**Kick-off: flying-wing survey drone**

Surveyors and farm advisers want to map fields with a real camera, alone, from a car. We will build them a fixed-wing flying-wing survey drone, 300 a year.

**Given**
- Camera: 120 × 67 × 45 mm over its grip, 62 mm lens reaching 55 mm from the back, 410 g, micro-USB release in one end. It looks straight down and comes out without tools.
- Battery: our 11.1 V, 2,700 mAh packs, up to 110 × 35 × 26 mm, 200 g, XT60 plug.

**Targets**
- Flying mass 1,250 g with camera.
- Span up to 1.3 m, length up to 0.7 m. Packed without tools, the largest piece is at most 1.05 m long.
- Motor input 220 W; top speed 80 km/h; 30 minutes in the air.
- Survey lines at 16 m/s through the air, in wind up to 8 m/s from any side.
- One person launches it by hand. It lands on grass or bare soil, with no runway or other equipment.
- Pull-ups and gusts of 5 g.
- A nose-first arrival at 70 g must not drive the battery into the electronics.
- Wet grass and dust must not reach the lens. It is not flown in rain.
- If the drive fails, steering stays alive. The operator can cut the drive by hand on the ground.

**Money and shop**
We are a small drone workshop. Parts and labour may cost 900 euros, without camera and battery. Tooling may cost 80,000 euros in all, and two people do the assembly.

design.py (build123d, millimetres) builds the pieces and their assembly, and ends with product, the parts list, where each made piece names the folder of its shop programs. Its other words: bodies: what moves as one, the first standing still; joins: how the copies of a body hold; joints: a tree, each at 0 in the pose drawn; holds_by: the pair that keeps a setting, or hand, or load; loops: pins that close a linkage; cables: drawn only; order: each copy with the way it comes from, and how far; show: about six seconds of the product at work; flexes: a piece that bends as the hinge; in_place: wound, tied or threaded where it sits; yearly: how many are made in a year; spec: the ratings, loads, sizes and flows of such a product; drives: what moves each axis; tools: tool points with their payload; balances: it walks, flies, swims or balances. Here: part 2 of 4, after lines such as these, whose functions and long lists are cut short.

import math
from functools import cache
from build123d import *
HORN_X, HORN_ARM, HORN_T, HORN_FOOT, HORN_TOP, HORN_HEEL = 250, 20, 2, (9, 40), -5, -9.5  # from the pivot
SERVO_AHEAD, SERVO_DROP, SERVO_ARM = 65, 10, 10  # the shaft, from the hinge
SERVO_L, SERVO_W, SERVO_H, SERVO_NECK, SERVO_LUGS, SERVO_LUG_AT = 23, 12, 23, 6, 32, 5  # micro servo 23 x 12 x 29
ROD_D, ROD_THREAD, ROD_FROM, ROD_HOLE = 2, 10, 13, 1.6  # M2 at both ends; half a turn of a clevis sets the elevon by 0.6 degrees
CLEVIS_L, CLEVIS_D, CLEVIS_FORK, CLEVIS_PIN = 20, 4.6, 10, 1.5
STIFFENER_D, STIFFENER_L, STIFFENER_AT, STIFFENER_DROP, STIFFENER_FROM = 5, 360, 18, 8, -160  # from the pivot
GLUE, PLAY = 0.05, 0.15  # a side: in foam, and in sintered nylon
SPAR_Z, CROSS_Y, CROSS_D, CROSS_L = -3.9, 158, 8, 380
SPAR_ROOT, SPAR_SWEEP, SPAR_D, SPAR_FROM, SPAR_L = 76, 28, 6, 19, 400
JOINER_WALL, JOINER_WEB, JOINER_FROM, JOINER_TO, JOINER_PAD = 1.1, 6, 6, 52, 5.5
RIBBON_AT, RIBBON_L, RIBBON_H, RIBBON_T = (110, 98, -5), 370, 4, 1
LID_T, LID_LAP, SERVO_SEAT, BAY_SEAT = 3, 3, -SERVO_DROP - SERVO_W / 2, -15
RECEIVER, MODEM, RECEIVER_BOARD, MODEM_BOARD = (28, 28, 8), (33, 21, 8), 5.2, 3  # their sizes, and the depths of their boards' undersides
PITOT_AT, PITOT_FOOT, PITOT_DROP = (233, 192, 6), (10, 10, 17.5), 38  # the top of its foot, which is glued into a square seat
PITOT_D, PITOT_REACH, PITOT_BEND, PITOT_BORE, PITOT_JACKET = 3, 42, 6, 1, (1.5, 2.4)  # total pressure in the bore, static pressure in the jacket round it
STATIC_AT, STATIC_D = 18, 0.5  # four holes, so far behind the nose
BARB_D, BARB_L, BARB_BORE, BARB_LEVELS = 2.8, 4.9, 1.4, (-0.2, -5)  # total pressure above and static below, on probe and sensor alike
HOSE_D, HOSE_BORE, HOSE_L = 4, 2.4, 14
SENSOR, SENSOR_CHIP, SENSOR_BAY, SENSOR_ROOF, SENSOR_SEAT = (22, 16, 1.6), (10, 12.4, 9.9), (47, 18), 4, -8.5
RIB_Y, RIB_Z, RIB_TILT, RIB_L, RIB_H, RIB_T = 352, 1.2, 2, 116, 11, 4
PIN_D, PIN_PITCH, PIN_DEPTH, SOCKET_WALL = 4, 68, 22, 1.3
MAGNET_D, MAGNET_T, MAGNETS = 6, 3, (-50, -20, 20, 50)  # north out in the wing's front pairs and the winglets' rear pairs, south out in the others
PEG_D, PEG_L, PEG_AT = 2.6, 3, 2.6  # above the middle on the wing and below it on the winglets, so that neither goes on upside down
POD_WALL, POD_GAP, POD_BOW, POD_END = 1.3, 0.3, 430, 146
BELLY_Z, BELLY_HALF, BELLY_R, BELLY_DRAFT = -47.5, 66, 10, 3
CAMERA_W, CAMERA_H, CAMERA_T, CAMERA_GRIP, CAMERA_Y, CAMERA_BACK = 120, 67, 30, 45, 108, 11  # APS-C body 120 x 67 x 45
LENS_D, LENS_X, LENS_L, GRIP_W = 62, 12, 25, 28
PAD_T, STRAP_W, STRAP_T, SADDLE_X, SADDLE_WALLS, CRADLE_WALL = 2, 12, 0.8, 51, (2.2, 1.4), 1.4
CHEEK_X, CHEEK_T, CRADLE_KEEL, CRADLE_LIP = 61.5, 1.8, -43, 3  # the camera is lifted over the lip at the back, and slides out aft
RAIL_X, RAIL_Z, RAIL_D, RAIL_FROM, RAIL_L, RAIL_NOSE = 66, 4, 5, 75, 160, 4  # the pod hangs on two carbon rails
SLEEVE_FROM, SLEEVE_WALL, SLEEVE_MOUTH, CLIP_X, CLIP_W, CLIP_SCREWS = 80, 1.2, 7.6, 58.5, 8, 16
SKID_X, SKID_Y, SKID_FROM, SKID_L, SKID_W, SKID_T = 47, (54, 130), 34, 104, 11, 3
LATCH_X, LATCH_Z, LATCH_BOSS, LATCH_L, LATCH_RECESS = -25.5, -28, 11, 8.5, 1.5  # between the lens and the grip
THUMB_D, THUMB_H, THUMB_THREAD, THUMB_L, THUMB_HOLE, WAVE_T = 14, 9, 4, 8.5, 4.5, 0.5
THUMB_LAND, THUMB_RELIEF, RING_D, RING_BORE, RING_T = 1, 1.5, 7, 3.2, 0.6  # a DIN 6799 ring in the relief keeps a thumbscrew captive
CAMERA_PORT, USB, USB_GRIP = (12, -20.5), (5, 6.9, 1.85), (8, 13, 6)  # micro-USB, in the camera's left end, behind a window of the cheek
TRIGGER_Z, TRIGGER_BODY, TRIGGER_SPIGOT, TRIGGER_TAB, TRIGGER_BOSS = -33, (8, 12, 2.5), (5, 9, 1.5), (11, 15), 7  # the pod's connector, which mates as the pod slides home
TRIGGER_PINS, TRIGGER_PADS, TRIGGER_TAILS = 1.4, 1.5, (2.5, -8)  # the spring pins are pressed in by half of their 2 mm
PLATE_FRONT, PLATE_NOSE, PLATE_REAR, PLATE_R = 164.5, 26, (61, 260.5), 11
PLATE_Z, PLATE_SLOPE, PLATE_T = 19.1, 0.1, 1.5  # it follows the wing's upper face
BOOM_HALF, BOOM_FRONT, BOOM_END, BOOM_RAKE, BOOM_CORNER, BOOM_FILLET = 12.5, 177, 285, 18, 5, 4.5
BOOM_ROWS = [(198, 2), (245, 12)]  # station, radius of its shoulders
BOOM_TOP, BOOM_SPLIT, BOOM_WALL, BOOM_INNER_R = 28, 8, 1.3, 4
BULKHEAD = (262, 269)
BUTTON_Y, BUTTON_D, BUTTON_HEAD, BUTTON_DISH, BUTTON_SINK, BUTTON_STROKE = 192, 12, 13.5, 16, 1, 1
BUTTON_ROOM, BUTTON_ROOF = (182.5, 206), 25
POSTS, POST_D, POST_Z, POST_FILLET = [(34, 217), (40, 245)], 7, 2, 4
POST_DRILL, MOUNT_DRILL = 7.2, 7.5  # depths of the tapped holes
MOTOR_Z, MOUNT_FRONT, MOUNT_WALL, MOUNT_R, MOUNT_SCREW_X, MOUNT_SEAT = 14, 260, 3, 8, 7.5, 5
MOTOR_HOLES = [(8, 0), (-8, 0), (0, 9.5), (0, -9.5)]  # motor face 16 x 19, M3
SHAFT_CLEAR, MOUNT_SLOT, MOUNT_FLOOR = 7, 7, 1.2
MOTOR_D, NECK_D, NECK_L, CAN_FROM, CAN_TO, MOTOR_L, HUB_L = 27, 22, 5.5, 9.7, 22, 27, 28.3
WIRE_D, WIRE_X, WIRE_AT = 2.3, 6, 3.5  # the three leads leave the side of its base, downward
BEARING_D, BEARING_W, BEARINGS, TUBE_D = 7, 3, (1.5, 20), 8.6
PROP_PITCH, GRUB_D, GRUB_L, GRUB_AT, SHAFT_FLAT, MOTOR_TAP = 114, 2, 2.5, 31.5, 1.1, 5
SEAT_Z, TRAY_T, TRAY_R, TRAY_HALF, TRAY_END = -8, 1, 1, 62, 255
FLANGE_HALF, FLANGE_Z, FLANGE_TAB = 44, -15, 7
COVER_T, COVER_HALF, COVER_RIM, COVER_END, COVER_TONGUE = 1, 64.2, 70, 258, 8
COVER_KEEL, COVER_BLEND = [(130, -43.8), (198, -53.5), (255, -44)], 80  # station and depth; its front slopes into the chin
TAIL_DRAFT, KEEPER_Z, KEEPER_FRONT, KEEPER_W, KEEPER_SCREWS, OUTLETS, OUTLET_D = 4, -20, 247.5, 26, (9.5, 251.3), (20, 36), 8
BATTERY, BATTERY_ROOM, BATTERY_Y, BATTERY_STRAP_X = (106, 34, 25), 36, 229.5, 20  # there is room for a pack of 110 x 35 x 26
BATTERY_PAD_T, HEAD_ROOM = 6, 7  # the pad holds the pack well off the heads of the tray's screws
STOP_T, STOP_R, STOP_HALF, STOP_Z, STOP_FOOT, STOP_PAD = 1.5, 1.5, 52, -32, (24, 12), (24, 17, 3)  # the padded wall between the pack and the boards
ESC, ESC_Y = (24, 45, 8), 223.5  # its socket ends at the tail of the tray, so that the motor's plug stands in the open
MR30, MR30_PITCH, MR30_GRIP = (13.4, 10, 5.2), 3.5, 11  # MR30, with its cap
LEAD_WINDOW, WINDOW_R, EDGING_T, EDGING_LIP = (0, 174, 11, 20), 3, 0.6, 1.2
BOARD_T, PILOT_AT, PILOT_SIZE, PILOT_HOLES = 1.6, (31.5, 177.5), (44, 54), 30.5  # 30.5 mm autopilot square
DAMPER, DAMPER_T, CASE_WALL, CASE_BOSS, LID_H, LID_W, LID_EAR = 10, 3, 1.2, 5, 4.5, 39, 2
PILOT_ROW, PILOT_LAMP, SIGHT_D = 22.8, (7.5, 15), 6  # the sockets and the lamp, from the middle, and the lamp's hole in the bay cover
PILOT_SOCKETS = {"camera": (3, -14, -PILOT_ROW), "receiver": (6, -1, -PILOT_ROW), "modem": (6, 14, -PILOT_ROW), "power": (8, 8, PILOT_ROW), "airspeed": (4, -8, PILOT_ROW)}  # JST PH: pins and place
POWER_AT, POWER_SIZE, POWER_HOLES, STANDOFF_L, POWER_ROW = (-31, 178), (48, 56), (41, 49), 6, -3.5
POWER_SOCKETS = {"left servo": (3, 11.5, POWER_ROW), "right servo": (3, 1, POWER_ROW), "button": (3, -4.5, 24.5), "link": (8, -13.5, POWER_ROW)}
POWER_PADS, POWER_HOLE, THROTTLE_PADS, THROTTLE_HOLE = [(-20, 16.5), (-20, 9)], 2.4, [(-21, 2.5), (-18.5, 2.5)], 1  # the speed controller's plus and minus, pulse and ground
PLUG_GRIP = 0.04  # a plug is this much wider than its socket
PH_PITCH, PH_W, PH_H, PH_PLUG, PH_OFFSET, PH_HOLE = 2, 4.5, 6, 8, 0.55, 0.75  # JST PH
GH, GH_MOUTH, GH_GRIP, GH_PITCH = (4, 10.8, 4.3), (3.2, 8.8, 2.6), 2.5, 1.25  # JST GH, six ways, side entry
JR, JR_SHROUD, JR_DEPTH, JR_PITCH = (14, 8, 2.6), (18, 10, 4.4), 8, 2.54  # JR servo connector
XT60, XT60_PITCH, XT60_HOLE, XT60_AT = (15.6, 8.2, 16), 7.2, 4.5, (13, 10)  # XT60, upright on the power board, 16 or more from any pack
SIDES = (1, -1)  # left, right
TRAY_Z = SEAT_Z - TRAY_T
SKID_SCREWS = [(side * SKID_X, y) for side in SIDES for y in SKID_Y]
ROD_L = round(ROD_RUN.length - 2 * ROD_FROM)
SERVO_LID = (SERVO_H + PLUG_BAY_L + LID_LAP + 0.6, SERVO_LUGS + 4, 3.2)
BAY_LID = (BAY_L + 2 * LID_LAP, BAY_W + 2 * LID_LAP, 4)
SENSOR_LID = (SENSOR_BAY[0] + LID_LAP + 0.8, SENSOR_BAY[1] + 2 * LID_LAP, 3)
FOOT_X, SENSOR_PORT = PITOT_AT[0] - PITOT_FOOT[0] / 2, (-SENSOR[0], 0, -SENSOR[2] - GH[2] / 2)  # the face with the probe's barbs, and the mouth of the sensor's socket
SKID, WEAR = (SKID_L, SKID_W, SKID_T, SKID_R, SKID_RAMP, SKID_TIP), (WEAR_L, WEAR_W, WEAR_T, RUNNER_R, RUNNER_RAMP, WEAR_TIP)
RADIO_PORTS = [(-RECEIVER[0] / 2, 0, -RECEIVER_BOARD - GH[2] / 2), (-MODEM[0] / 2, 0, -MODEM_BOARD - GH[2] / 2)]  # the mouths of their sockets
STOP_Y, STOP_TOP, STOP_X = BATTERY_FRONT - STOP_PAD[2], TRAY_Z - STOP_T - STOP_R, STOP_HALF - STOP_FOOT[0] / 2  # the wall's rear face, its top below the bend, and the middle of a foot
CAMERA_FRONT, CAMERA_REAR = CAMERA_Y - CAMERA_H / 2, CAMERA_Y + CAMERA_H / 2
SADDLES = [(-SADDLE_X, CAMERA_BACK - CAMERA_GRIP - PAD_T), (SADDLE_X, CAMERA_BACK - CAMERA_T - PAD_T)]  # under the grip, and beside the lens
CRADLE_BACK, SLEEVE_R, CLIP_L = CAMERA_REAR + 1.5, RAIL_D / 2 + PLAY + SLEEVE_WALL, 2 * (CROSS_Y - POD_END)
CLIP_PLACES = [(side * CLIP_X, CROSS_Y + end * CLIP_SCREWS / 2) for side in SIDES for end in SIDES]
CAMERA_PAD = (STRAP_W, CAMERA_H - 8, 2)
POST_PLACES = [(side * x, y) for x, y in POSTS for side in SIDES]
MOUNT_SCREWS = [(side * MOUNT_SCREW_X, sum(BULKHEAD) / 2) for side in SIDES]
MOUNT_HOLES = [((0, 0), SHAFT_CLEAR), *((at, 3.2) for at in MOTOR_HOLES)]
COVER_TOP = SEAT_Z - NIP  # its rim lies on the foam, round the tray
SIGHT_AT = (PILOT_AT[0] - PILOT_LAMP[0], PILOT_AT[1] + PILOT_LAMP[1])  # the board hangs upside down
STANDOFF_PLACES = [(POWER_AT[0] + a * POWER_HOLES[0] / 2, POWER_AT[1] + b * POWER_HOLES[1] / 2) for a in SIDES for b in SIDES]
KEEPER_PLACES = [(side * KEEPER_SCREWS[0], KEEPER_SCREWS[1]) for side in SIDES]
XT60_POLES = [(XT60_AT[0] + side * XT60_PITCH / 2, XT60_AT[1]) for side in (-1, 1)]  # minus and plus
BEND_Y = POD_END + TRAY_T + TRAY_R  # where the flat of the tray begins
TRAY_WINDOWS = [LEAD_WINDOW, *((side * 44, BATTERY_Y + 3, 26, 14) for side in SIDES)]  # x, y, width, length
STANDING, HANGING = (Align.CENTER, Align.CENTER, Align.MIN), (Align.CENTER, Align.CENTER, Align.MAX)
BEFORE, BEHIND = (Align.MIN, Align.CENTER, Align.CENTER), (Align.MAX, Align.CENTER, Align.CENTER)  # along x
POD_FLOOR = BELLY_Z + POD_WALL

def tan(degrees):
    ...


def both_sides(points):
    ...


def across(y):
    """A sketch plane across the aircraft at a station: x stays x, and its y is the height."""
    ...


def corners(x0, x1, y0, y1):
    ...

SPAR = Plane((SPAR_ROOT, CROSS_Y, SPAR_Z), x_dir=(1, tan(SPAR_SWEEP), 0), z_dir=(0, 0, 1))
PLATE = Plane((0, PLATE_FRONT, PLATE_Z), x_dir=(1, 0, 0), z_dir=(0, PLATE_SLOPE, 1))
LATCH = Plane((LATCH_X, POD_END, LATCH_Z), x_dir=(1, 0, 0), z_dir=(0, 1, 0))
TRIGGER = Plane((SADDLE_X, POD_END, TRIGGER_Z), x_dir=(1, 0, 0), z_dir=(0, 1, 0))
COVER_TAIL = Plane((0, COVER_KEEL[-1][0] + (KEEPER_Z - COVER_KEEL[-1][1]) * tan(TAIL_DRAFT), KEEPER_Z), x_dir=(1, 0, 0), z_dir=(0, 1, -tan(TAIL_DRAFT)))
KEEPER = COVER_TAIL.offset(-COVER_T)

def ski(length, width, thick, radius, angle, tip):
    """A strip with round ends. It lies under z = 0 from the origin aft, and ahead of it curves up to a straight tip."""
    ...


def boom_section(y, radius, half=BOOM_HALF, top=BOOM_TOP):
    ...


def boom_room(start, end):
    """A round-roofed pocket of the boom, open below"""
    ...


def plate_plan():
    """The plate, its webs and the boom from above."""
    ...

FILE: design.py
@cache
def centre_plate_blank():
    """The plate and boom without their holes."""
    (flat_to, small), (round_from, large) = BOOM_ROWS
    ease = lambda t: small + (large - small) * t * t * (3 - 2 * t)
    with BuildPart() as plate:
        # the raked nose of the boom
        with BuildSketch(Plane.YZ):
            foot = PLATE_Z - PLATE_SLOPE * (BOOM_FRONT - PLATE_FRONT)
            Polygon((BOOM_FRONT + (5 - foot) * tan(BOOM_RAKE), 5), (flat_to, 5), (flat_to, BOOM_TOP), (BOOM_FRONT + (BOOM_TOP - foot) * tan(BOOM_RAKE), BOOM_TOP), align=None)
        extrude(amount=BOOM_HALF, both=True)
        fillet([e for e in plate.edges() if e.center().Y < BOOM_FRONT + 5 and abs(e.center().X) > 1], BOOM_CORNER)
        fillet([e for e in plate.edges().group_by(Axis.Z)[-1] if e.center().Y < flat_to - 1], small)
        # its shoulders grow until it is round
        loft([boom_section(flat_to + (round_from - flat_to) * k / 6, ease(k / 6)) for k in range(7)])
        extrude(boom_section(round_from, large), amount=BOOM_END + 10 - round_from, dir=(0, 1, 0))
        # the plate, blended into it
        with BuildSketch(PLATE):
            Polygon(*corners(-80, 80, -10, 150), align=None)
        extrude(amount=-25)
        fillet([e for e in plate.edges() if abs(PLATE.to_local_coords(e.center()).Z) < 0.01 and abs(e.center().X) < BOOM_HALF + 0.01
                and BOOM_FRONT - 1 < e.center().Y < BOOM_END + 9], BOOM_FILLET)
        extrude(plate_plan(), amount=40, dir=(0, 0, 1), mode=Mode.INTERSECT)
        split(bisect_by=PLATE.offset(-PLATE_T))
        split(bisect_by=Plane.XY.offset(BOOM_SPLIT))
        # hollowed from below
        add([boom_room(BUTTON_ROOM[1] - 4, BULKHEAD[0]), boom_room(BULKHEAD[1], BOOM_END + 10)], mode=Mode.SUBTRACT)
        with BuildSketch(Plane.XY.offset(BUTTON_ROOF)):
            with Locations((0, sum(BUTTON_ROOM) / 2)):
                RectangleRounded(2 * BOOM_HALF - 4, BUTTON_ROOM[1] - BUTTON_ROOM[0], 4.5)
        extrude(amount=-20, mode=Mode.SUBTRACT)
        for x, y in POST_PLACES:
            with Locations((x, y, POST_Z)):
                Cylinder(POST_D / 2, PLATE_Z - PLATE_SLOPE * (y - PLATE_FRONT) - PLATE_T / 2 - POST_Z, align=STANDING)
        fillet(plate.edges().filter_by(GeomType.ELLIPSE).filter_by(lambda e: e.is_closed), POST_FILLET)
    return plate.part


def make_centre_plate():
    with BuildPart() as plate:
        add(centre_plate_blank())
        with Locations((0, BUTTON_Y, BOOM_TOP)):
            Hole(BUTTON_D / 2 + 0.1, 10)
            Cone(BUTTON_DISH / 2 - BUTTON_SINK, BUTTON_DISH / 2, BUTTON_SINK, align=HANGING, mode=Mode.SUBTRACT)
        with Locations(*((x, y, POST_Z) for x, y in POST_PLACES)):  # M3
            Cylinder(1.5, POST_DRILL, align=STANDING, mode=Mode.SUBTRACT)
        with Locations(*((x, y, BOOM_SPLIT) for x, y in MOUNT_SCREWS)):  # M2.5
            Cylinder(1.25, MOUNT_DRILL, align=STANDING, mode=Mode.SUBTRACT)
    return plate.part


def make_motor_mount():
    """Closes the boom from below and carries the motor on its end wall"""
    wall_front, half = BOOM_END - MOUNT_WALL, BOOM_HALF - BOOM_WALL - 0.1
    with BuildPart() as mount:
        with BuildSketch(across(BOOM_END)) as keel:
            Polygon(*corners(-BOOM_HALF, BOOM_HALF, 0, 2 * BOOM_SPLIT + 1), align=None)
            fillet(keel.vertices().group_by(Axis.Y)[0], MOUNT_R)
        extrude(amount=BOOM_END - MOUNT_FRONT)
        split(bisect_by=Plane.XY.offset(BOOM_SPLIT), keep=Keep.BOTTOM)
        with BuildSketch(across(BOOM_END)):
            with Locations((0, BOOM_TOP - BOOM_HALF)):
                Circle(half)
            Polygon(*corners(-half, half, BOOM_SPLIT, BOOM_TOP - BOOM_HALF), align=None)
            split(bisect_by=Plane.XZ.offset(-BOOM_SPLIT), keep=Keep.BOTTOM)
        extrude(amount=MOUNT_WALL)
        # the key's way to the lowest of the motor's screws
        with BuildSketch(across(wall_front)):
            with Locations((0, MOUNT_FLOOR + 10)):
                SlotOverall(20, MOUNT_SLOT, rotation=90)
        extrude(amount=wall_front - MOUNT_FRONT, mode=Mode.SUBTRACT)
        with Locations(across(BOOM_END)):
            for (x, z), d in MOUNT_HOLES:
                with Locations((x, MOTOR_Z + z)):
                    Cylinder(d / 2, MOUNT_WALL + 3, align=STANDING, mode=Mode.SUBTRACT)
        with Locations(*((x, y, MOUNT_SEAT) for x, y in MOUNT_SCREWS)):
            Cylinder(1.45, BOOM_SPLIT, align=STANDING, mode=Mode.SUBTRACT)
            Cylinder(2.5, BOOM_SPLIT, align=HANGING, mode=Mode.SUBTRACT)
    return mount.part


def make_spacer():
    """Keeps the tray screws from crushing the foam"""
    with BuildPart() as spacer:
        Cylinder(POST_D / 2, POST_Z - SEAT_Z, align=STANDING)
        chamfer(spacer.edges().filter_by(GeomType.CIRCLE), 0.3)
        Hole(1.7)
    return spacer.part


# ================================================================ Spars, ribs, horns and lids
def tube(outside, bore, length):
    with BuildPart() as stock:
        with BuildSketch():
            Circle(outside / 2)
            if bore:
                Circle(bore / 2, mode=Mode.SUBTRACT)
        extrude(amount=length)
    return stock.part


def slab(length, width, height, radius=0, align=STANDING):
    with BuildPart() as block:
        Box(length, width, height, align=align)
        if radius:
            fillet(block.edges().filter_by(Axis.Z), radius)
    return block.part


def make_cross_spar():
    return tube(CROSS_D, CROSS_D - 2, CROSS_L)


def make_swept_spar():
    return tube(SPAR_D, SPAR_D - 2, SPAR_L)


def make_elevon_stiffener():
    return tube(STIFFENER_D, STIFFENER_D - 1, STIFFENER_L)


def make_wing_stiffener():
    return slab(RIBBON_L, RIBBON_T, RIBBON_H, align=(Align.MIN, Align.CENTER, Align.MAX))

def make_spar_joiner():
    """Two sleeves and a web: it hands the swept spar's bending to the cross spar. The pad on its front takes the runner's rib."""
    straight, swept, fork = Plane.YZ, Plane((0, 0, 0), z_dir=SPAR.x_dir), SPAR_FROM - 5
    with BuildPart() as joiner:
        with BuildSketch(straight.offset(JOINER_FROM)):
            Circle(CROSS_D / 2 + PLAY + JOINER_WALL)
            Rectangle(JOINER_PAD, CROSS_D, align=(Align.MAX, Align.CENTER))
        extrude(amount=JOINER_TO - JOINER_FROM)
        with BuildSketch(swept.offset(fork)):
            Circle(SPAR_D / 2 + PLAY + JOINER_WALL)
        extrude(amount=JOINER_TO - fork)
        with BuildSketch():
            Polygon((fork + 1, 0), (JOINER_TO - 2, 0), tuple(SPAR.x_dir * (JOINER_TO - 2))[:2], tuple(SPAR.x_dir * (fork + 1))[:2], align=None)
        extrude(amount=JOINER_WEB / 2, both=True)
        with BuildSketch(straight):
            Circle(CROSS_D / 2 + PLAY)
        extrude(amount=JOINER_TO + 1, mode=Mode.SUBTRACT)
        with BuildSketch(swept.offset(SPAR_FROM)):
            Circle(SPAR_D / 2 + PLAY)
        extrude(amount=JOINER_TO, mode=Mode.SUBTRACT)
    return joiner.part


def make_joint_rib():
    """Its face lies on z = 0, with two sockets for the pins, four magnets, and a peg that needs the hole of the facing rib."""
    with BuildPart() as rib:
        with BuildSketch():
            SlotOverall(RIB_L, RIB_H)
            with GridLocations(MAGNETS[2] - 1, 0, 2, 1):
                SlotOverall(MAGNETS[2] - 9, RIB_H - 4, mode=Mode.SUBTRACT)
        extrude(amount=-RIB_T)
        with GridLocations(PIN_PITCH, 0, 2, 1):
            Cylinder(PIN_D / 2 + SOCKET_WALL, PIN_DEPTH + SOCKET_WALL, align=HANGING)
            CounterSinkHole(PIN_D / 2 + PLAY, PIN_D / 2 + 0.6, PIN_DEPTH, 90)
        with Locations(*((x, 0) for x in MAGNETS)):
            Hole(MAGNET_D / 2 + PLAY, MAGNET_T)
        with Locations((0, -PEG_AT)):
            Hole(PEG_D / 2 + 2 * PLAY)
        with Locations((0, PEG_AT)):
            Cylinder(PEG_D / 2, PEG_L, align=STANDING)
        chamfer(rib.edges().group_by(Axis.Z)[-1], 0.5)
    return rib.part


def make_winglet_pin():
    with BuildPart() as pin:
        Cylinder(PIN_D / 2, 2 * PIN_DEPTH - 1, align=STANDING)
        chamfer(pin.edges().filter_by(GeomType.CIRCLE), 0.6)
    return pin.part


def make_horn():
    """Its origin is on the pivot; the foot straddles the elevon's stiffener."""
    front, rear = HORN_FOOT
    with BuildPart() as horn:
        with BuildSketch(Plane.YZ):
            Polygon((front, HORN_TOP), (front - 1.5, -15), (-1.1, 2.4 - HORN_ARM), (0.6, -2.5 - HORN_ARM), (rear, HORN_HEEL), (rear, HORN_TOP), align=None)
            with Locations((0, -HORN_ARM)):
                Circle(2.8)
                Circle(ROD_HOLE / 2, mode=Mode.SUBTRACT)
            with Locations((STIFFENER_AT, 5 - STIFFENER_DROP)):
                SlotCenterToCenter(10, STIFFENER_D + 0.2, rotation=90, mode=Mode.SUBTRACT)
        extrude(amount=HORN_T / 2, both=True)
    return horn.part


def make_pushrod():
    """Straight, threaded at both ends."""
    with BuildPart() as rod:
        Cylinder(ROD_D / 2, ROD_L, align=STANDING)
        chamfer(rod.edges().filter_by(GeomType.CIRCLE), 0.3)
    return rod.part


def make_clevis():
    """Its pin is the x axis and its barrel the z axis. The arms spring apart, and snap shut on the pin."""
    with BuildPart() as clevis:
        with BuildSketch(Plane.YZ):
            with Locations((0, CLEVIS_FORK / 2)):
                SlotCenterToCenter(CLEVIS_FORK, CLEVIS_D, rotation=90)
        extrude(amount=CLEVIS_D / 2, both=True)
        with Locations((0, 0, CLEVIS_FORK)):
            Cylinder(CLEVIS_D / 2 - 0.2, CLEVIS_L - CLEVIS_FORK, align=STANDING)
            Cylinder(ROD_D / 2, CLEVIS_L - CLEVIS_FORK, align=STANDING, mode=Mode.SUBTRACT)
            Box(HORN_T + 0.2, 2 * CLEVIS_D, 2 * CLEVIS_FORK, align=HANGING, mode=Mode.SUBTRACT)
        with BuildSketch(Plane.YZ):
            Circle(CLEVIS_PIN / 2)
        extrude(amount=CLEVIS_D / 2, both=True)
    return clevis.part


def make_rail():
    """Its pointed nose and the mouth of the cradle's sleeve catch each other from 3 mm aside."""
    return turned((0, 0), (0.7, 0), (RAIL_D / 2, RAIL_NOSE), (RAIL_D / 2, RAIL_L), (0, RAIL_L))


def make_rail_clip():
    """Sits astride the cross spar, which lies on y = 0. It holds a rail above the spar, and the front of the tray below it."""
    inboard, outboard = CLIP_X - CLIP_W / 2, CLIP_X + CLIP_W / 2
    with BuildPart() as clip:
        with BuildSketch(across(0)):
            Polygon((inboard, SEAT_Z), (outboard, SEAT_Z), (RAIL_X + 3, RAIL_Z - 2), (RAIL_X - 2, RAIL_Z + 3), (inboard, RAIL_Z - 2), align=None)
            with Locations((RAIL_X, RAIL_Z)):
                Circle(SLEEVE_R)
                Circle(RAIL_D / 2 + PLAY, mode=Mode.SUBTRACT)
        extrude(amount=CLIP_L / 2, both=True)
        with BuildSketch(Plane.YZ):
            with Locations((0, SPAR_Z - 5)):
                SlotCenterToCenter(10, CROSS_D + 2 * PLAY, rotation=90)
        extrude(amount=SPAR_ROOT, mode=Mode.SUBTRACT)
        with Locations((CLIP_X, 0, SEAT_Z)):
            with GridLocations(0, CLIP_SCREWS, 1, 2):
                Cylinder(2, 4, align=STANDING, mode=Mode.SUBTRACT)  # M3 insert
                Cylinder(1.65, 6, align=STANDING, mode=Mode.SUBTRACT)
    return clip.part


def make_servo_lid():
    return slab(*SERVO_LID[:2], LID_T, SERVO_LID[2])


def make_bay_lid():
    return slab(*BAY_LID[:2], LID_T, BAY_LID[2])


def make_sensor_lid():
    return slab(*SENSOR_LID[:2], LID_T, SENSOR_LID[2])


# ================================================================ Camera cradle
def latch_room():
    """Behind the face z = 0: room for a thumbscrew's ring, then the hole for an M4 insert."""
    return turned((0, 0), (RING_D / 2 + 0.5, 0), (RING_D / 2 + 0.5, -LATCH_RECESS), (2.5, -LATCH_RECESS), (2.5, -LATCH_L - 2), (0, -LATCH_L - 2))


def make_camera_cradle():
    """Two saddles with tunnels for the straps hang by their cheeks from sleeves, which slide onto the rails. The back wall is only a lip."""
    inner, lip, nose = STRAP_W / 2 + 0.3, CAMERA_FRONT - STRAP_T - 0.2 - CRADLE_WALL, SKID_Y[0] - 2.5
    tongue = POD_END - COVER_TONGUE - 2  # the bay cover reaches in nearly to here
    with BuildPart() as cradle:
        for (x, deck), wall in zip(SADDLES, SADDLE_WALLS):  # the shallow saddle has the thicker walls
            side, width, under = math.copysign(1, x), 2 * (inner + wall), deck - CRADLE_WALL
            for flank in SIDES:
                with BuildSketch(Plane.YZ.offset(x + flank * (inner + wall / 2))):
                    Polygon((lip, deck), (nose, CRADLE_KEEL + 4), (nose, CRADLE_KEEL), (POD_END, CRADLE_KEEL), (POD_END, deck), align=None)
                    if deck - CRADLE_KEEL > 15:
                        with Locations((CAMERA_Y - 16, deck - 11), (CAMERA_Y + 16, deck - 11)):
                            RectangleRounded(27, 13, 4, mode=Mode.SUBTRACT)
                extrude(amount=wall / 2, both=True)
            with Locations((x, lip, deck - 3)):
                Box(width, CRADLE_WALL, 11, align=(Align.CENTER, Align.MIN, Align.MIN))
            with BuildSketch(Plane.XY.offset(under)):
                Polygon(*corners(*sorted((x - side * width / 2, side * (CHEEK_X - CHEEK_T / 2))), CAMERA_FRONT, CAMERA_REAR), align=None)
            extrude(amount=CRADLE_WALL)
            with Locations((x, SKID_Y[1], CRADLE_KEEL)):
                Box(width, 5, 4, align=STANDING)
            # the cheek and its sleeve
            with BuildSketch(Plane.YZ.offset(side * CHEEK_X)):
                Polygon((CAMERA_FRONT, under), (tongue, under), (tongue, -18), (POD_END, TRAY_Z), (POD_END, RAIL_Z), (SLEEVE_FROM, RAIL_Z), (CAMERA_FRONT, -4), align=None)
                with Locations((CAMERA_Y - 16, deck / 2), (CAMERA_Y + 10, deck / 2)):
                    RectangleRounded(21, -deck - 10, 4, mode=Mode.SUBTRACT)
            extrude(amount=CHEEK_T / 2, both=True)
            with BuildSketch(across(POD_END)):
                Polygon((side * CHEEK_X, RAIL_Z - 6), (side * RAIL_X, RAIL_Z - 3), (side * RAIL_X, RAIL_Z), (side * CHEEK_X, RAIL_Z), align=None)
                with Locations((side * RAIL_X, RAIL_Z)):
                    Circle(SLEEVE_R)
            extrude(amount=POD_END - SLEEVE_FROM, dir=(0, -1, 0))
            with Locations(Plane((side * RAIL_X, POD_END, RAIL_Z), z_dir=(0, 1, 0))):
                Cylinder(SLEEVE_MOUTH / 2 + 0.8, 4, align=HANGING)
                CounterSinkHole(RAIL_D / 2 + PLAY, SLEEVE_MOUTH / 2, POD_END - SLEEVE_FROM, 60)
        # the bar in front, and the back wall, which steps down for the grip and the lens to pass
        with Locations((0, SKID_Y[0], CRADLE_KEEL)):
            Box(2 * (SADDLE_X + inner + min(SADDLE_WALLS)), 5, 4, align=STANDING)
        (_, grip), (_, body), sill = *SADDLES, CAMERA_BACK - CAMERA_T - LENS_L
        steps = [(-SADDLE_X - inner, LATCH_X, grip + PAD_T), (LATCH_X, SADDLE_X, sill + 1), (SADDLE_X - inner - SADDLE_WALLS[1], SADDLE_X + inner, body + PAD_T)]
        with BuildSketch(across(POD_END)):
            for start, end, level in steps:
                Polygon(*corners(start, end, CRADLE_KEEL, level + CRADLE_LIP), align=None)
        extrude(amount=POD_END - CRADLE_BACK)
        # the boss of the trigger's pads, and its funnel for the pins' body
        width, height, body = TRIGGER_BODY
        with BuildSketch(across(POD_END)):
            Polygon(*corners(SADDLE_X - inner, SADDLE_X + inner, CRADLE_KEEL, TRIGGER_Z + height / 2 + 2.5), align=None)
        extrude(amount=TRIGGER_BOSS)
        for size, depth, taper in (((width + 4 * PLAY, height + 4 * PLAY), body + TRIGGER_PINS + TRIGGER_PADS, 0), ((width + 2.4, height + 2.4), 1, 45), ((3, 8), TRIGGER_BOSS, 0)):
            with BuildSketch(TRIGGER):
                Rectangle(*size)
            extrude(amount=-depth, taper=taper, mode=Mode.SUBTRACT)
        with BuildSketch(across(POD_END)):  # room for the corners of the cover's tongue
            for side in SIDES:
                Polygon((side * 53, CRADLE_KEEL - 1), (side * 63, CRADLE_KEEL - 1), (side * 63, CRADLE_KEEL + 7), align=None)
        extrude(amount=POD_END - tongue, dir=(0, -1, 0), mode=Mode.SUBTRACT)
        # the latch's post and its gusset
        with BuildSketch(across(POD_END)):
            with Locations((LATCH_X, LATCH_Z)):
                Circle(LATCH_BOSS / 2)
                Rectangle(LATCH_BOSS, LATCH_Z - CRADLE_KEEL, align=(Align.CENTER, Align.MAX))
        extrude(amount=LATCH_L)
        with BuildSketch(Plane.XY.offset(CRADLE_KEEL)):
            Polygon((inner - SADDLE_X, CAMERA_Y), (LATCH_X + LATCH_BOSS / 2, POD_END - LATCH_L), (LATCH_X + LATCH_BOSS / 2, POD_END), (inner - SADDLE_X, POD_END), align=None)
        extrude(amount=2)
        add(LATCH * latch_room(), mode=Mode.SUBTRACT)
        with Locations(*((x, y, POD_FLOOR) for x, y in SKID_SCREWS)):
            Cylinder(4, CRADLE_KEEL + 4 - POD_FLOOR, align=STANDING)
            Cylinder(2, 4, align=STANDING, mode=Mode.SUBTRACT)  # M3 insert
            Cylinder(1.65, 7.5, align=STANDING, mode=Mode.SUBTRACT)
    return cradle.part


def make_camera_pad():
    return slab(*CAMERA_PAD[:2], PAD_T, CAMERA_PAD[2])


def strap(length, height, slots=0):
    """A hook-and-loop strap, closed round a load that hangs below z = 0; it spreads to slots in the tray that lie further apart."""
    top = [(slots / 2, -TRAY_T), (slots / 2, 0)] if slots else [(length / 2, 0)]
    with BuildPart() as band:
        with BuildSketch(Plane.YZ):
            load = Polygon(*both_sides([(length / 2, -height), *top]), align=None)
            offset(amount=STRAP_T)
            add(load, mode=Mode.SUBTRACT)
        extrude(amount=STRAP_W / 2, both=True)
    return band.part


def make_grip_strap():
    return strap(CAMERA_H, CAMERA_GRIP + PAD_T + CRADLE_WALL)


def make_body_strap():
    return strap(CAMERA_H, CAMERA_T + PAD_T + CRADLE_WALL)


def make_battery_strap():
    return strap(BATTERY[1], TRAY_T + BATTERY_PAD_T + BATTERY[2], BATTERY_ROOM)


def make_skid():
    """One of the two strips that guard the chin, and ramp it over rough ground in a nose-first arrival."""
    with BuildPart() as skid:
        add(ski(*SKID))
        with Locations(*(Pos(0, y - SKID_FROM, -SKID_T) * Rot(0, 180, 0) for y in SKID_Y)):
            CounterSinkHole(1.7, 3.36, SKID_T, 90)
    return skid.part


def make_thumbscrew():
    """M4, with a knurled head; its origin is the face that bears."""
    r, head, relief = THUMB_THREAD / 2, THUMB_D / 2, THUMB_LAND + THUMB_RELIEF
    with BuildPart() as screw:
        with BuildSketch(Plane.XZ):
            Polygon((0, -THUMB_L), (r - 0.5, -THUMB_L), (r, 0.5 - THUMB_L), (r, -relief), (RING_BORE / 2, -relief), (RING_BORE / 2, -THUMB_LAND), (r, -THUMB_LAND), (r, 0), (head - 0.5, 0), (head, 0.5),
                    (head, THUMB_H - 0.5), (head - 0.5, THUMB_H), (0, THUMB_H), align=None)
        revolve(axis=Axis.Z)
    return screw.part


# ================================================================ Tray and bay cover
def tray_flat():
    """The tray from above, behind its bend; two ears reach forward under the rails' clips."""
    relief, ear = BEND_Y + 2.5, POD_END + 0.3
    edge = [(FLANGE_HALF, BEND_Y), (FLANGE_HALF, relief), (FLANGE_HALF + 3, relief), (FLANGE_HALF + 3, ear), (TRAY_HALF, ear), (TRAY_HALF, TRAY_END - BELLY_R), (TRAY_HALF - BELLY_R, TRAY_END)]
    with BuildSketch() as flat:
        Polygon(*both_sides(edge), align=None)
        fillet([v for v in flat.vertices() if abs(v.Y - relief) < 0.01], 1)
        fillet([v for v in flat.vertices() if v.Y < BEND_Y - 1 or v.Y > relief + 1], 2)
        for x, y, width, length in TRAY_WINDOWS:
            with Locations((x, y)):
                RectangleRounded(width, length, WINDOW_R, mode=Mode.SUBTRACT)
        with Locations((0, BATTERY_Y)):
            with GridLocations(2 * BATTERY_STRAP_X, BATTERY_ROOM + 2, 2, 2):
                SlotOverall(STRAP_W + 3, 2, mode=Mode.SUBTRACT)
        for places, d in ((POST_PLACES + CLIP_PLACES, 3.4), (STANDOFF_PLACES, 4.2), (KEEPER_PLACES, 2.5)):
            with Locations(*places):
                Circle(d / 2, mode=Mode.SUBTRACT)
    return flat.sketch


def flange_flat():
    """The tray's front lip, seen along the aircraft. One tab keeps the pod from sliding off the rails, the other carries the trigger's pins."""
    top, tip, foot = TRAY_Z - TRAY_R, LATCH_Z - FLANGE_TAB, FLANGE_HALF + LATCH_X
    (inner, low), (outer, high) = ((SADDLE_X + side * TRIGGER_TAB[0] / 2, TRIGGER_Z + side * TRIGGER_TAB[1] / 2) for side in (-1, 1))
    with BuildSketch() as flat:
        Polygon((-FLANGE_HALF, top), (-FLANGE_HALF, FLANGE_Z), (LATCH_X - FLANGE_TAB, tip), (LATCH_X + FLANGE_TAB, tip), (LATCH_X + foot, FLANGE_Z),
                (inner + TRIGGER_Z - FLANGE_Z, FLANGE_Z), (inner, TRIGGER_Z), (inner, low), (outer, low), (outer, high), (FLANGE_HALF, FLANGE_Z), (FLANGE_HALF, top), align=None)
        fillet([v for v in flat.vertices() if v.Y < top - 1], 3)
        with Locations((LATCH_X, LATCH_Z)):
            Circle(THUMB_HOLE / 2, mode=Mode.SUBTRACT)
        with Locations((SADDLE_X, TRIGGER_Z)):
            Rectangle(TRIGGER_SPIGOT[0] + 0.2, TRIGGER_SPIGOT[1] + 0.2, mode=Mode.SUBTRACT)
    return flat.sketch


def make_tray():
    with BuildPart() as tray:
        extrude(Pos(0, 0, TRAY_Z) * tray_flat(), amount=TRAY_T, dir=(0, 0, 1))
        with BuildSketch(Plane.YZ):
            with Locations((BEND_Y, TRAY_Z - TRAY_R)):
                Circle(TRAY_R + TRAY_T)
                Circle(TRAY_R, mode=Mode.SUBTRACT)
                Rectangle(5, 5, align=(Align.MAX, Align.MIN), mode=Mode.INTERSECT)
        extrude(amount=FLANGE_HALF, both=True)
        extrude(across(POD_END) * flange_flat(), amount=TRAY_T, dir=(0, 1, 0))
    return tray.part


def make_lead_grommet():
    """A rubber channel that lines the tray's window where the leads pass; z = 0 is the middle of the sheet."""
    size = lambda by: (LEAD_WINDOW[2] + 2 * by, LEAD_WINDOW[3] + 2 * by, WINDOW_R + by)
    with BuildPart() as lining:
        with BuildSketch():
            RectangleRounded(*size(EDGING_LIP))
            RectangleRounded(*size(-EDGING_T), mode=Mode.SUBTRACT)
        extrude(amount=TRAY_T / 2 + EDGING_T, both=True)
        with BuildSketch():
            RectangleRounded(*size(2 * EDGING_LIP))
            RectangleRounded(*size(0), mode=Mode.SUBTRACT)
        extrude(amount=TRAY_T / 2, both=True, mode=Mode.SUBTRACT)
    return lining.part


@cache
def cover_body(wall):
    """The bay cover's outside, or with a wall the forming tool; it is drawn on past the rim and the tongue."""
    (front, _), _, (tail, depth) = COVER_KEEL
    with BuildPart() as body:
        with BuildSketch(Plane.YZ) as side_view:
            Polygon((front, 0), *COVER_KEEL, (tail - depth * tan(TAIL_DRAFT), 0), align=None)
            fillet(side_view.vertices().sort_by(Axis.Y)[0], COVER_BLEND)
            if wall:
                offset(amount=-wall)
        extrude(amount=COVER_RIM, both=True)
        for side in SIDES:
            split(bisect_by=Plane((side * COVER_HALF, 0, TRAY_Z), z_dir=(-side, 0, tan(BELLY_DRAFT))).offset(wall))
        fillet([e for e in body.edges() if e.center().Z < COVER_TOP and e.center().Y > front + 2 and (abs(e.center().X) > 1 or e.center().Y > tail - 2)], BELLY_R - wall)
    return body.part


def cover_holes():
    """Planes on the cover's outside, and diameters: the thumbscrew, the outlets for the cooling air, and the sight of the autopilot's lamp."""
    outlets = [(COVER_TAIL.shift_origin(COVER_TAIL.origin + (side * x, 0, 0)), OUTLET_D) for x in OUTLETS for side in SIDES]
    return [(COVER_TAIL, THUMB_HOLE), *outlets, (Plane((*SIGHT_AT, COVER_KEEL[1][1]), z_dir=(0, 0, -1)), SIGHT_D)]


def make_bay_cover():
    """The hatch of battery, plug and pod latch. Its tongue lies in the chin, and one captive thumbscrew draws it home; it bears no landing."""
    with BuildPart() as cover:
        add(cover_body(0))
        with BuildSketch(Plane.XY.offset(COVER_TOP)):
            Polygon(*corners(-COVER_RIM, COVER_RIM, POD_END - COVER_TONGUE - 2, COVER_END), align=None)
        extrude(amount=-COVER_T)
        add(cover_body(COVER_T), mode=Mode.SUBTRACT)
        split(bisect_by=Plane.XY.offset(COVER_TOP), keep=Keep.BOTTOM)
        split(bisect_by=across(POD_END - COVER_TONGUE), keep=Keep.BOTTOM)
        for plane, d in cover_holes():
            with Locations(plane):
                Cylinder(d / 2, 10, mode=Mode.SUBTRACT)
    return cover.part


def make_cover_keeper():
    """Hangs from the tail of the tray and takes the cover's thumbscrew."""
    with BuildPart() as keeper:
        with BuildSketch(across(KEEPER_FRONT)):
            Polygon(*both_sides([(LATCH_BOSS / 2, KEEPER_Z), (KEEPER_W / 2, TRAY_Z - 6), (KEEPER_W / 2, TRAY_Z)]), align=None)
            with Locations((0, KEEPER_Z)):
                Circle(LATCH_BOSS / 2 + 0.5)
        extrude(amount=KEEPER_FRONT - COVER_END)
        split(bisect_by=KEEPER, keep=Keep.BOTTOM)
        add(KEEPER * latch_room(), mode=Mode.SUBTRACT)
        with Locations(*((x, y, TRAY_Z) for x, y in KEEPER_PLACES)):
            Cylinder(0.875, 12, align=HANGING, mode=Mode.SUBTRACT)
    return keeper.part


def make_battery_pad():
    """Cut back round the feet of the battery's stop and the heads of the rear screws."""
    x, y = POSTS[1]
    with BuildPart() as pad:
        with BuildSketch() as outline:
            Rectangle(*BATTERY[:2])
            with Locations((0, STOP_Y + STOP_R - BATTERY_Y)):
                with GridLocations(2 * STOP_X + 2, 0, 2, 1):
                    Rectangle(STOP_FOOT[0] + 3, 2 * STOP_FOOT[1] + 1, mode=Mode.SUBTRACT)
            with Locations((0, y - BATTERY_Y)):
                with GridLocations(2 * x, 0, 2, 1):
                    Rectangle(HEAD_ROOM, HEAD_ROOM, mode=Mode.SUBTRACT)
            fillet(outline.vertices(), 2)
        extrude(amount=BATTERY_PAD_T)
    return pad.part


def stop_wall():
    """The wall of the battery's stop, seen along the aircraft; it is relieved between its two bends."""
    inner = STOP_HALF - STOP_FOOT[0]
    with BuildSketch() as wall:
        Polygon(*both_sides([(STOP_HALF, STOP_Z), (STOP_HALF, STOP_TOP), (inner, STOP_TOP), (inner, STOP_TOP - STOP_T)]), align=None)
        fillet(wall.vertices().group_by(Axis.Y)[1], 1)
        fillet(wall.vertices().group_by(Axis.Y)[0], 3)
    return wall.sketch


def stop_feet():
    """Its feet from above, behind their bends."""
    with BuildSketch() as feet:
        with Locations(*((side * STOP_X, STOP_Y + STOP_R) for side in SIDES)):
            Rectangle(*STOP_FOOT, align=(Align.CENTER, Align.MIN))
        fillet(feet.vertices().group_by(Axis.Y)[-1], 3)
        with Locations(*POST_PLACES[:2]):
            Circle(1.7, mode=Mode.SUBTRACT)
    return feet.sketch


def make_battery_stop():
    """Takes the pack's 140 N in a nose-first arrival of 70 g, and hands it to the plate's front posts, past the boards."""
    with BuildPart() as stop:
        extrude(across(STOP_Y) * stop_wall(), amount=STOP_T, dir=(0, -1, 0))
        with BuildSketch(*(Plane.YZ.offset(side * STOP_X) for side in SIDES)):
            with Locations((STOP_Y + STOP_R, STOP_TOP)):
                Circle(STOP_R + STOP_T)
                Circle(STOP_R, mode=Mode.SUBTRACT)
                Rectangle(5, 5, align=(Align.MAX, Align.MIN), mode=Mode.INTERSECT)
        extrude(amount=STOP_FOOT[0] / 2, both=True)
        extrude(Pos(0, 0, TRAY_Z) * stop_feet(), amount=STOP_T, dir=(0, 0, -1))
    return stop.part


def make_stop_pad():
    return slab(*STOP_PAD, 2)


# ================================================================ Autopilot and power board
def ph_pins(pins, x, y):
    """Where the pins of a socket with its middle at x, y pass the board."""
    return [(x + (k - (pins - 1) / 2) * PH_PITCH, y + PH_OFFSET) for k in range(pins)]


def board(size, screws, screw_hole, holes):
    with BuildPart() as card:
        with BuildSketch():
            RectangleRounded(*size, 3)
            with GridLocations(*screws, 2, 2):
                Circle(screw_hole / 2, mode=Mode.SUBTRACT)
            for places, d in holes:
                with Locations(*places):
                    Circle(d / 2, mode=Mode.SUBTRACT)
        extrude(amount=BOARD_T)
    return card.part


def make_autopilot_board():
    return board(PILOT_SIZE, (PILOT_HOLES, PILOT_HOLES), 3.2, [(ph_pins(*socket), PH_HOLE) for socket in PILOT_SOCKETS.values()])


def make_power_board():
    sockets = [(ph_pins(*socket), PH_HOLE) for socket in POWER_SOCKETS.values()]
    return board(POWER_SIZE, POWER_HOLES, 2.7, [*sockets, (XT60_POLES, XT60_HOLE), (POWER_PADS, POWER_HOLE), (THROTTLE_PADS, THROTTLE_HOLE)])


def make_autopilot_case():
    width, length = (size + 0.8 for size in PILOT_SIZE)
    with BuildPart() as case:
        with BuildSketch():
            RectangleRounded(width + 2 * CASE_WALL, length + 2 * CASE_WALL, 3.4 + CASE_WALL)
        extrude(amount=CASE_WALL + CASE_BOSS + BOARD_T)
        with BuildSketch(Plane.XY.offset(CASE_WALL)):
            RectangleRounded(width, length, 3.4)
        extrude(amount=CASE_BOSS + BOARD_T, mode=Mode.SUBTRACT)
        with BuildSketch():
            RectangleRounded(PILOT_HOLES - DAMPER - 2, PILOT_HOLES + DAMPER, 4)
        extrude(amount=CASE_WALL, mode=Mode.SUBTRACT)
        with GridLocations(PILOT_HOLES, PILOT_HOLES, 2, 2):
            Cylinder(3.4, CASE_WALL + CASE_BOSS, align=STANDING)
            Hole(1.15)
    return case.part


def make_autopilot_lid():
    """Shields the barometer from draught and light."""
    with BuildPart() as lid:
        with BuildSketch():
            RectangleRounded(LID_W, LID_W, (LID_W - PILOT_HOLES) / 2)
        extrude(amount=LID_H)
        with BuildSketch():
            RectangleRounded(LID_W - 2 * CASE_WALL, LID_W - 2 * CASE_WALL, 1)
            with GridLocations(PILOT_HOLES + 2, PILOT_HOLES + 2, 2, 2):
                RectangleRounded(10.4, 10.4, 4, mode=Mode.SUBTRACT)
        extrude(amount=LID_H - CASE_WALL, mode=Mode.SUBTRACT)
        with Locations((0, 0, LID_H)):
            with GridLocations(PILOT_HOLES, PILOT_HOLES, 2, 2):
                CounterBoreHole(1.6, 3, LID_H - LID_EAR)
            with Locations(PILOT_LAMP):  # the lamp shows, and the barometer breathes, through it
                Hole(1.5)
    return lid.part


def make_damper():
    return slab(DAMPER, DAMPER, DAMPER_T, 1.5)


def ph_socket(pins):
    length = (pins - 1) * PH_PITCH + 3.9
    with BuildPart() as socket:
        Box(length, PH_W, PH_H, align=STANDING)
        with Locations((0, 0, 1.5)):
            Box(length - 1, PH_W - 1, PH_H, align=STANDING, mode=Mode.SUBTRACT)
            with Locations((0, PH_W / 2)):  # the key
                Box(length - 5, 2, PH_H, align=STANDING, mode=Mode.SUBTRACT)
        with Locations(*ph_pins(pins, 0, 0)):
            Cylinder(0.3, 3.4, align=HANGING)
    return socket.part


def ph_plug(pins):
    length = (pins - 1) * PH_PITCH + 3.9
    with BuildPart() as plug:
        with Locations((0, 0, 1.5)):
            Box(length - 1 + PLUG_GRIP, PH_W - 1 + PLUG_GRIP, PH_PLUG - 1.5, align=STANDING)
            with Locations((0, PH_W / 2 - 0.5)):
                Box(length - 5.2, 1, PH_PLUG - 1.5, align=STANDING)
        with Locations((0, 0, PH_PLUG)):
            Box(length, PH_W, 1.2, align=HANGING)
    return plug.part


def make_socket_3():
    return ph_socket(3)


def make_socket_4():
    return ph_socket(4)


def make_socket_6():
    return ph_socket(6)


def make_socket_8():
    return ph_socket(8)


def make_plug_3():
    return ph_plug(3)


def make_plug_4():
    return ph_plug(4)


def make_plug_6():
    return ph_plug(6)


def make_plug_8():
    return ph_plug(8)


def xt60_body(start, end, less=0.0):
    """XT60's keyed section along z; the minus pole is at the bevelled end."""
    with BuildPart() as body:
        with BuildSketch(Plane.XY.offset(start)) as section:
            Rectangle(XT60[0] - 2 * less, XT60[1] - 2 * less)
            chamfer(section.vertices().group_by(Axis.X)[0], 2.4 - less / 2)
        extrude(amount=end - start)
    return body.part


def make_battery_socket():
    with BuildPart() as socket:
        add(xt60_body(0, XT60[2]))
        add(xt60_body(XT60[2] / 2, XT60[2], 0.9), mode=Mode.SUBTRACT)
        with GridLocations(XT60_PITCH, 0, 2, 1):
            Cylinder(XT60_HOLE / 2 - 0.1, 4.5, align=HANGING)
    return socket.part


def make_battery_plug():
    with BuildPart() as plug:
        add([xt60_body(XT60[2] / 2, XT60[2], 0.9 - PLUG_GRIP / 2), xt60_body(XT60[2], 1.5 * XT60[2])])
    return plug.part

def mr30_body(start, end, less=0.0):
    """MR30's keyed section along y, about the axis."""
    width, _, height = MR30
    with BuildPart() as body:
        with BuildSketch(across(end)) as section:
            Rectangle(width - 2 * less, height - 2 * less)
            fillet(section.vertices().group_by(Axis.X)[-1], 2.4 - less)
        extrude(amount=end - start)
    return body.part


def make_motor_socket():
    with BuildPart() as socket:
        add(mr30_body(0, MR30[1]))
        add(mr30_body(MR30[1] / 2, MR30[1], 0.6), mode=Mode.SUBTRACT)
    return socket.part


def make_motor_plug():
    with BuildPart() as plug:
        add([mr30_body(MR30[1] / 2, MR30[1], 0.6 - PLUG_GRIP / 2), mr30_body(MR30[1], MR30[1] + MR30_GRIP)])
    return plug.part


def jr_body(start, end, more=0.0):
    """The servo plug's keyed section along x, about the axis."""
    with BuildPart() as body:
        with BuildSketch(Plane.YZ.offset(start)) as section:
            Rectangle(JR[1] + more, JR[2] + more)
            chamfer(section.vertices().group_by(Axis.Y)[0], 0.7)
        extrude(amount=end - start)
    return body.part


def make_servo_socket():
    """On the wing's lead; its mouth is x = 0."""
    with BuildPart() as socket:
        Box(*JR_SHROUD, align=BEHIND)
        add(jr_body(-JR_DEPTH, 0), mode=Mode.SUBTRACT)
    return socket.part


def make_servo_plug():
    return jr_body(-JR_DEPTH, JR[0] - JR_DEPTH, PLUG_GRIP)


def gh_size(size, pins):
    return size[0], size[1] + (pins - 6) * GH_PITCH, size[2]


def gh_socket(pins=6):
    """Part of a module's board; its mouth is x = 0, and the slot in its underside keys the plug."""
    with BuildPart() as socket:
        Box(*gh_size(GH, pins), align=BEFORE)
        Box(*gh_size(GH_MOUTH, pins), align=BEFORE, mode=Mode.SUBTRACT)
        with Locations((0, 0, -GH[2] / 2)):
            Box(GH_MOUTH[0], 3, GH[2], align=BEFORE, mode=Mode.SUBTRACT)
    return socket.part


def gh_plug(pins):
    depth, width, height = gh_size(GH_MOUTH, pins)
    with BuildPart() as plug:
        Box(depth, width + PLUG_GRIP, height + PLUG_GRIP, align=BEFORE)
        with Locations((0, 0, -GH[2] / 4)):
            Box(depth, 2.8, GH[2] / 2, align=BEFORE)
        Box(GH_GRIP, width + PLUG_GRIP, GH[2], align=BEHIND)
    return plug.part


def make_module_plug():
    return gh_plug(6)


def make_sensor_plug():
    return gh_plug(4)


def make_camera_plug():
    """Angled: its lead leaves forward, along the cheek. The camera's end is x = 0."""
    with BuildPart() as plug:
        with Locations((0, -1.5)):
            Box(*USB_GRIP, align=BEFORE)
        fillet(plug.edges().filter_by(Axis.X), 1.5)
        Box(USB[0], USB[1] + PLUG_GRIP, USB[2] + PLUG_GRIP, align=BEHIND)
    return plug.part


def make_trigger_pins():
    """Its body bears on the tray's tab at z = 0, and its spigot locates it there."""
    with BuildPart() as pins:
        Box(*TRIGGER_BODY, align=HANGING)
        chamfer(pins.edges().group_by(Axis.Z)[0], 0.5)
        Box(*TRIGGER_SPIGOT, align=STANDING)
        with GridLocations(0, JR_PITCH, 1, 3):
            Cylinder(0.5, TRIGGER_BODY[2] + TRIGGER_PINS, align=HANGING)
            Cylinder(0.4, TRIGGER_TAILS[0], align=STANDING)
    return pins.part


def make_trigger_pads():
    """It has the origin of the pins."""
    face = -TRIGGER_BODY[2] - TRIGGER_PINS
    with BuildPart() as pads:
        with Locations((0, 0, face - 0.2)):
            Box(*TRIGGER_BODY[:2], TRIGGER_PADS - 0.2, align=HANGING)
        with Locations((0, 0, face)):
            with GridLocations(0, JR_PITCH, 1, 3):
                Cylinder(1, 0.2, align=HANGING)
                Cylinder(0.4, face - TRIGGER_TAILS[1], align=HANGING)
    return pads.part


# ================================================================ Bought units
def make_battery():
    with BuildPart() as pack:
        Box(*BATTERY, align=HANGING)
        fillet(pack.edges().filter_by(Axis.Y), 3)
    return pack.part


def make_speed_controller():
    with BuildPart() as controller:
        Box(*ESC, align=STANDING)
        fillet(controller.edges().filter_by(Axis.Y), 2)
    return controller.part


def make_receiver():
    """A ceramic patch aerial over the receiver's and the compass's board"""
    with BuildPart() as receiver:
        Box(25, 25, 4, align=HANGING)
        with Locations((0, 0, -4)):
            Box(*RECEIVER[:2], RECEIVER_BOARD - 4, align=HANGING)
            Box(17, 22, RECEIVER[2] - 4, align=HANGING)
        add(Pos(RADIO_PORTS[0]) * gh_socket())
    return receiver.part


def make_modem():
    with BuildPart() as modem:
        Box(*MODEM[:2], MODEM_BOARD, align=HANGING)
        Box(MODEM[0] - 10, MODEM[1] - 3, MODEM[2], align=HANGING)
        add(Pos(RADIO_PORTS[1]) * gh_socket())
    return modem.part


def barb():
    """A hose's barb, standing on z = 0."""
    return turned((0, 0), (HOSE_BORE / 2, 0), (HOSE_BORE / 2, BARB_L / 2), (BARB_D / 2, BARB_L / 2), (HOSE_BORE / 2 - 0.2, BARB_L), (0, BARB_L))


def pitot_run(outside, bore, start, top):
    """A round section along the probe, from so far behind its nose up to a height in its foot."""
    with BuildPart() as run:
        with BuildLine(Plane.YZ) as path:
            FilletPolyline((start - PITOT_REACH, -PITOT_DROP), (0, -PITOT_DROP), (0, top), radius=PITOT_BEND)
        with BuildSketch(Plane((0, start - PITOT_REACH, -PITOT_DROP), z_dir=(0, 1, 0))):
            Circle(outside / 2)
            if bore:
                Circle(bore / 2, mode=Mode.SUBTRACT)
        sweep(path=path.wire())
    return run.part


def make_pitot_probe():
    """The top of its foot is z = 0; its nose points forward, and its barbs inboard"""
    total, static = (z - PITOT_AT[2] for z in BARB_LEVELS)
    with BuildPart() as probe:
        add(pitot_run(PITOT_D, 0, 0, static))
        fillet(probe.edges().group_by(Axis.Y)[0], (PITOT_D - PITOT_BORE) / 2 - 0.1)
        Box(*PITOT_FOOT, align=HANGING)
        add([pitot_run(PITOT_BORE, 0, -1, total + BARB_BORE), pitot_run(*PITOT_JACKET[::-1], PITOT_D, static + BARB_BORE)], mode=Mode.SUBTRACT)
        for z, reach in ((total, 0), (static, sum(PITOT_JACKET) / 4 - 0.1)):
            with Locations(Plane((-PITOT_FOOT[0] / 2, 0, z), z_dir=(-1, 0, 0))):
                add(barb())
            with Locations(Plane((-reach, 0, z), z_dir=(-1, 0, 0))):
                Cylinder(BARB_BORE / 2, PITOT_FOOT[0] + BARB_L, align=STANDING, mode=Mode.SUBTRACT)
        with Locations(Plane((0, STATIC_AT - PITOT_REACH, -PITOT_DROP), z_dir=(0, 1, 0))):
            with PolarLocations(PITOT_D / 2, 4):
                Cylinder(STATIC_D / 2, PITOT_D - sum(PITOT_JACKET) / 2, rotation=(0, 90, 0), mode=Mode.SUBTRACT)
    return probe.part


def make_airspeed_sensor():
    """The back of its board is z = 0, and its barbs stand on x = 0"""
    top = (Align.MAX, Align.CENTER, Align.MAX)
    with BuildPart() as sensor:
        Box(*SENSOR, align=top)
        with Locations((0, 0, -SENSOR[2])):
            Box(*SENSOR_CHIP, align=top)
        add(Pos(SENSOR_PORT) * gh_socket(4))
        with Locations(*(Plane((0, 0, z - SENSOR_ROOF), z_dir=(1, 0, 0)) for z in BARB_LEVELS)):
            add(barb())
            Cylinder(BARB_BORE / 2, 2 * BARB_L, mode=Mode.SUBTRACT)
    return sensor.part


def make_pitot_hose():
    return tube(HOSE_D, HOSE_BORE, HOSE_L)


def make_camera():
    """It lies with its back up, which is z = 0, and looks down"""
    with BuildPart() as camera:
        Box(CAMERA_W, CAMERA_H, CAMERA_T, align=HANGING)
        with Locations(((GRIP_W - CAMERA_W) / 2, 0)):
            Box(GRIP_W, CAMERA_H, CAMERA_GRIP, align=HANGING)
        fillet(camera.edges().filter_by(Axis.Y), 3)
        with Locations((LENS_X, 0, -CAMERA_T)):
            Cylinder(LENS_D / 2, LENS_L, align=HANGING)
        chamfer(camera.edges().group_by(Axis.Z)[0], 3)
        with Locations((LENS_X, 0, -CAMERA_T - LENS_L)):
            Cone(22, 10, 3, align=STANDING, mode=Mode.SUBTRACT)
        with Locations((CAMERA_W / 2, *CAMERA_PORT)):
            Box(*USB, align=BEHIND, mode=Mode.SUBTRACT)
    return camera.part


def make_servo_case():
    """The shaft is the x axis, and the arm lies on x = 0"""
    middle = (SERVO_L - SERVO_W) / 2
    with BuildPart() as case:
        with Locations((-SERVO_NECK - SERVO_H / 2, middle)):
            Box(SERVO_H, SERVO_L, SERVO_W)
        fillet(case.edges().filter_by(Axis.X), 0.8)
        with Locations((-SERVO_NECK - SERVO_LUG_AT - 1, middle)):
            Box(2, SERVO_LUGS, SERVO_W - 2)
        with BuildSketch(Plane.YZ.offset(-SERVO_NECK)):
            Circle(SERVO_W / 2 - 0.3)
        extrude(amount=3)
        with BuildSketch(Plane.YZ):
            Circle(2.45)
        extrude(amount=-10, mode=Mode.SUBTRACT)
        with BuildSketch(Plane.YZ.offset(-SERVO_NECK - SERVO_LUG_AT + 0.1)):
            with Locations((middle, 0)):
                with GridLocations(SERVO_LUGS - 4, 0, 2, 1):
                    Circle(1)
        extrude(amount=-2.2, mode=Mode.SUBTRACT)
    return case.part


def make_servo_arm():
    """The output shaft with its arm and screw"""
    with BuildPart() as arm:
        with BuildSketch(Plane.YZ):
            Polygon(*both_sides([(3.2, 0), (2.2, -SERVO_ARM)]), align=None)
            with Locations((0, -SERVO_ARM)):
                Circle(2.2)
                Circle(ROD_HOLE / 2, mode=Mode.SUBTRACT)
        extrude(amount=HORN_T / 2, both=True)
        with BuildSketch():
            Polygon((-9.9, 0), (-9.9, 2.4), (-2.8, 2.4), (-2.8, 3.5), (1, 3.5), (1, 1.9), (2, 1.6), (2, 0), align=None)
        revolve(axis=Axis.X)
    return arm.part


def turned(*profile):
    """A round part from its half section, as radius and height."""
    with BuildPart() as part:
        with BuildSketch(Plane.XZ):
            Polygon(*profile, align=None)
        revolve(axis=Axis.Z)
    return part.part


def make_button():
    """A 12 mm panel button; its flange bears on z = 0."""
    with BuildPart() as button:
        add(turned((0, -14), (BUTTON_D / 2, -14), (BUTTON_D / 2, 0), (BUTTON_HEAD / 2, 0), (BUTTON_HEAD / 2, 1.6), (BUTTON_HEAD / 2 - 1.5, 2.8), (2.5, 2.8), (2.5, -BUTTON_STROKE), (0, -BUTTON_STROKE)))
        with Locations((0, 0, -14)):
            with GridLocations(4, 0, 2, 1):
                Box(0.6, 2, 4, align=HANGING)
    return button.part


def make_button_plunger():
    return turned((0, 0), (2.45, 0), (2.45, 3), (1.5, 3.5), (0, 3.5))


def nut(flats, bore, height):
    with BuildPart() as hexagon:
        with BuildSketch():
            RegularPolygon(flats / 2, 6, major_radius=False)
            Circle(bore / 2, mode=Mode.SUBTRACT)
        extrude(amount=height)
    return hexagon.part


def make_button_nut():
    return nut(14, BUTTON_D, 2.5)


# The motor's parts stand on its mounting face, z along the shaft.
def make_motor_base():
    with BuildPart() as base:
        with BuildSketch():
            SlotOverall(NECK_D + 4, NECK_D, rotation=90)
        extrude(amount=NECK_L)
        add(turned((0, NECK_L), (MOTOR_D / 2 - 1.2, NECK_L), (MOTOR_D / 2, NECK_L + 1.2), (MOTOR_D / 2, CAN_FROM - 0.3), (MOTOR_D / 2 - 1.5, CAN_FROM - 0.3), (MOTOR_D / 2 - 1.5, NECK_L + 1.5),
                   (TUBE_D / 2, NECK_L + 1.5), (TUBE_D / 2, BEARINGS[1] + BEARING_W), (0, BEARINGS[1] + BEARING_W)))
        Hole(2.8)
        Cylinder(BEARING_D / 2, BEARINGS[0] + BEARING_W, align=STANDING, mode=Mode.SUBTRACT)
        with Locations((0, 0, BEARINGS[1])):
            Cylinder(BEARING_D / 2, BEARING_W, align=STANDING, mode=Mode.SUBTRACT)
        with Locations(*MOTOR_HOLES):
            Cylinder(1.5, MOTOR_TAP, align=STANDING, mode=Mode.SUBTRACT)
        with Locations((WIRE_X, TUBE_D / 2, WIRE_AT - WIRE_D / 2 - 0.1)):  # the leads' slot, up to the windings
            Box(3 * WIRE_D + 0.2, NECK_D / 2, WIRE_D + 0.2, align=(Align.CENTER, Align.MIN, Align.MIN), mode=Mode.SUBTRACT)
            Box(3 * WIRE_D + 0.2, WIRE_D + 0.7, NECK_L, align=(Align.CENTER, Align.MIN, Align.MIN), mode=Mode.SUBTRACT)
    return base.part
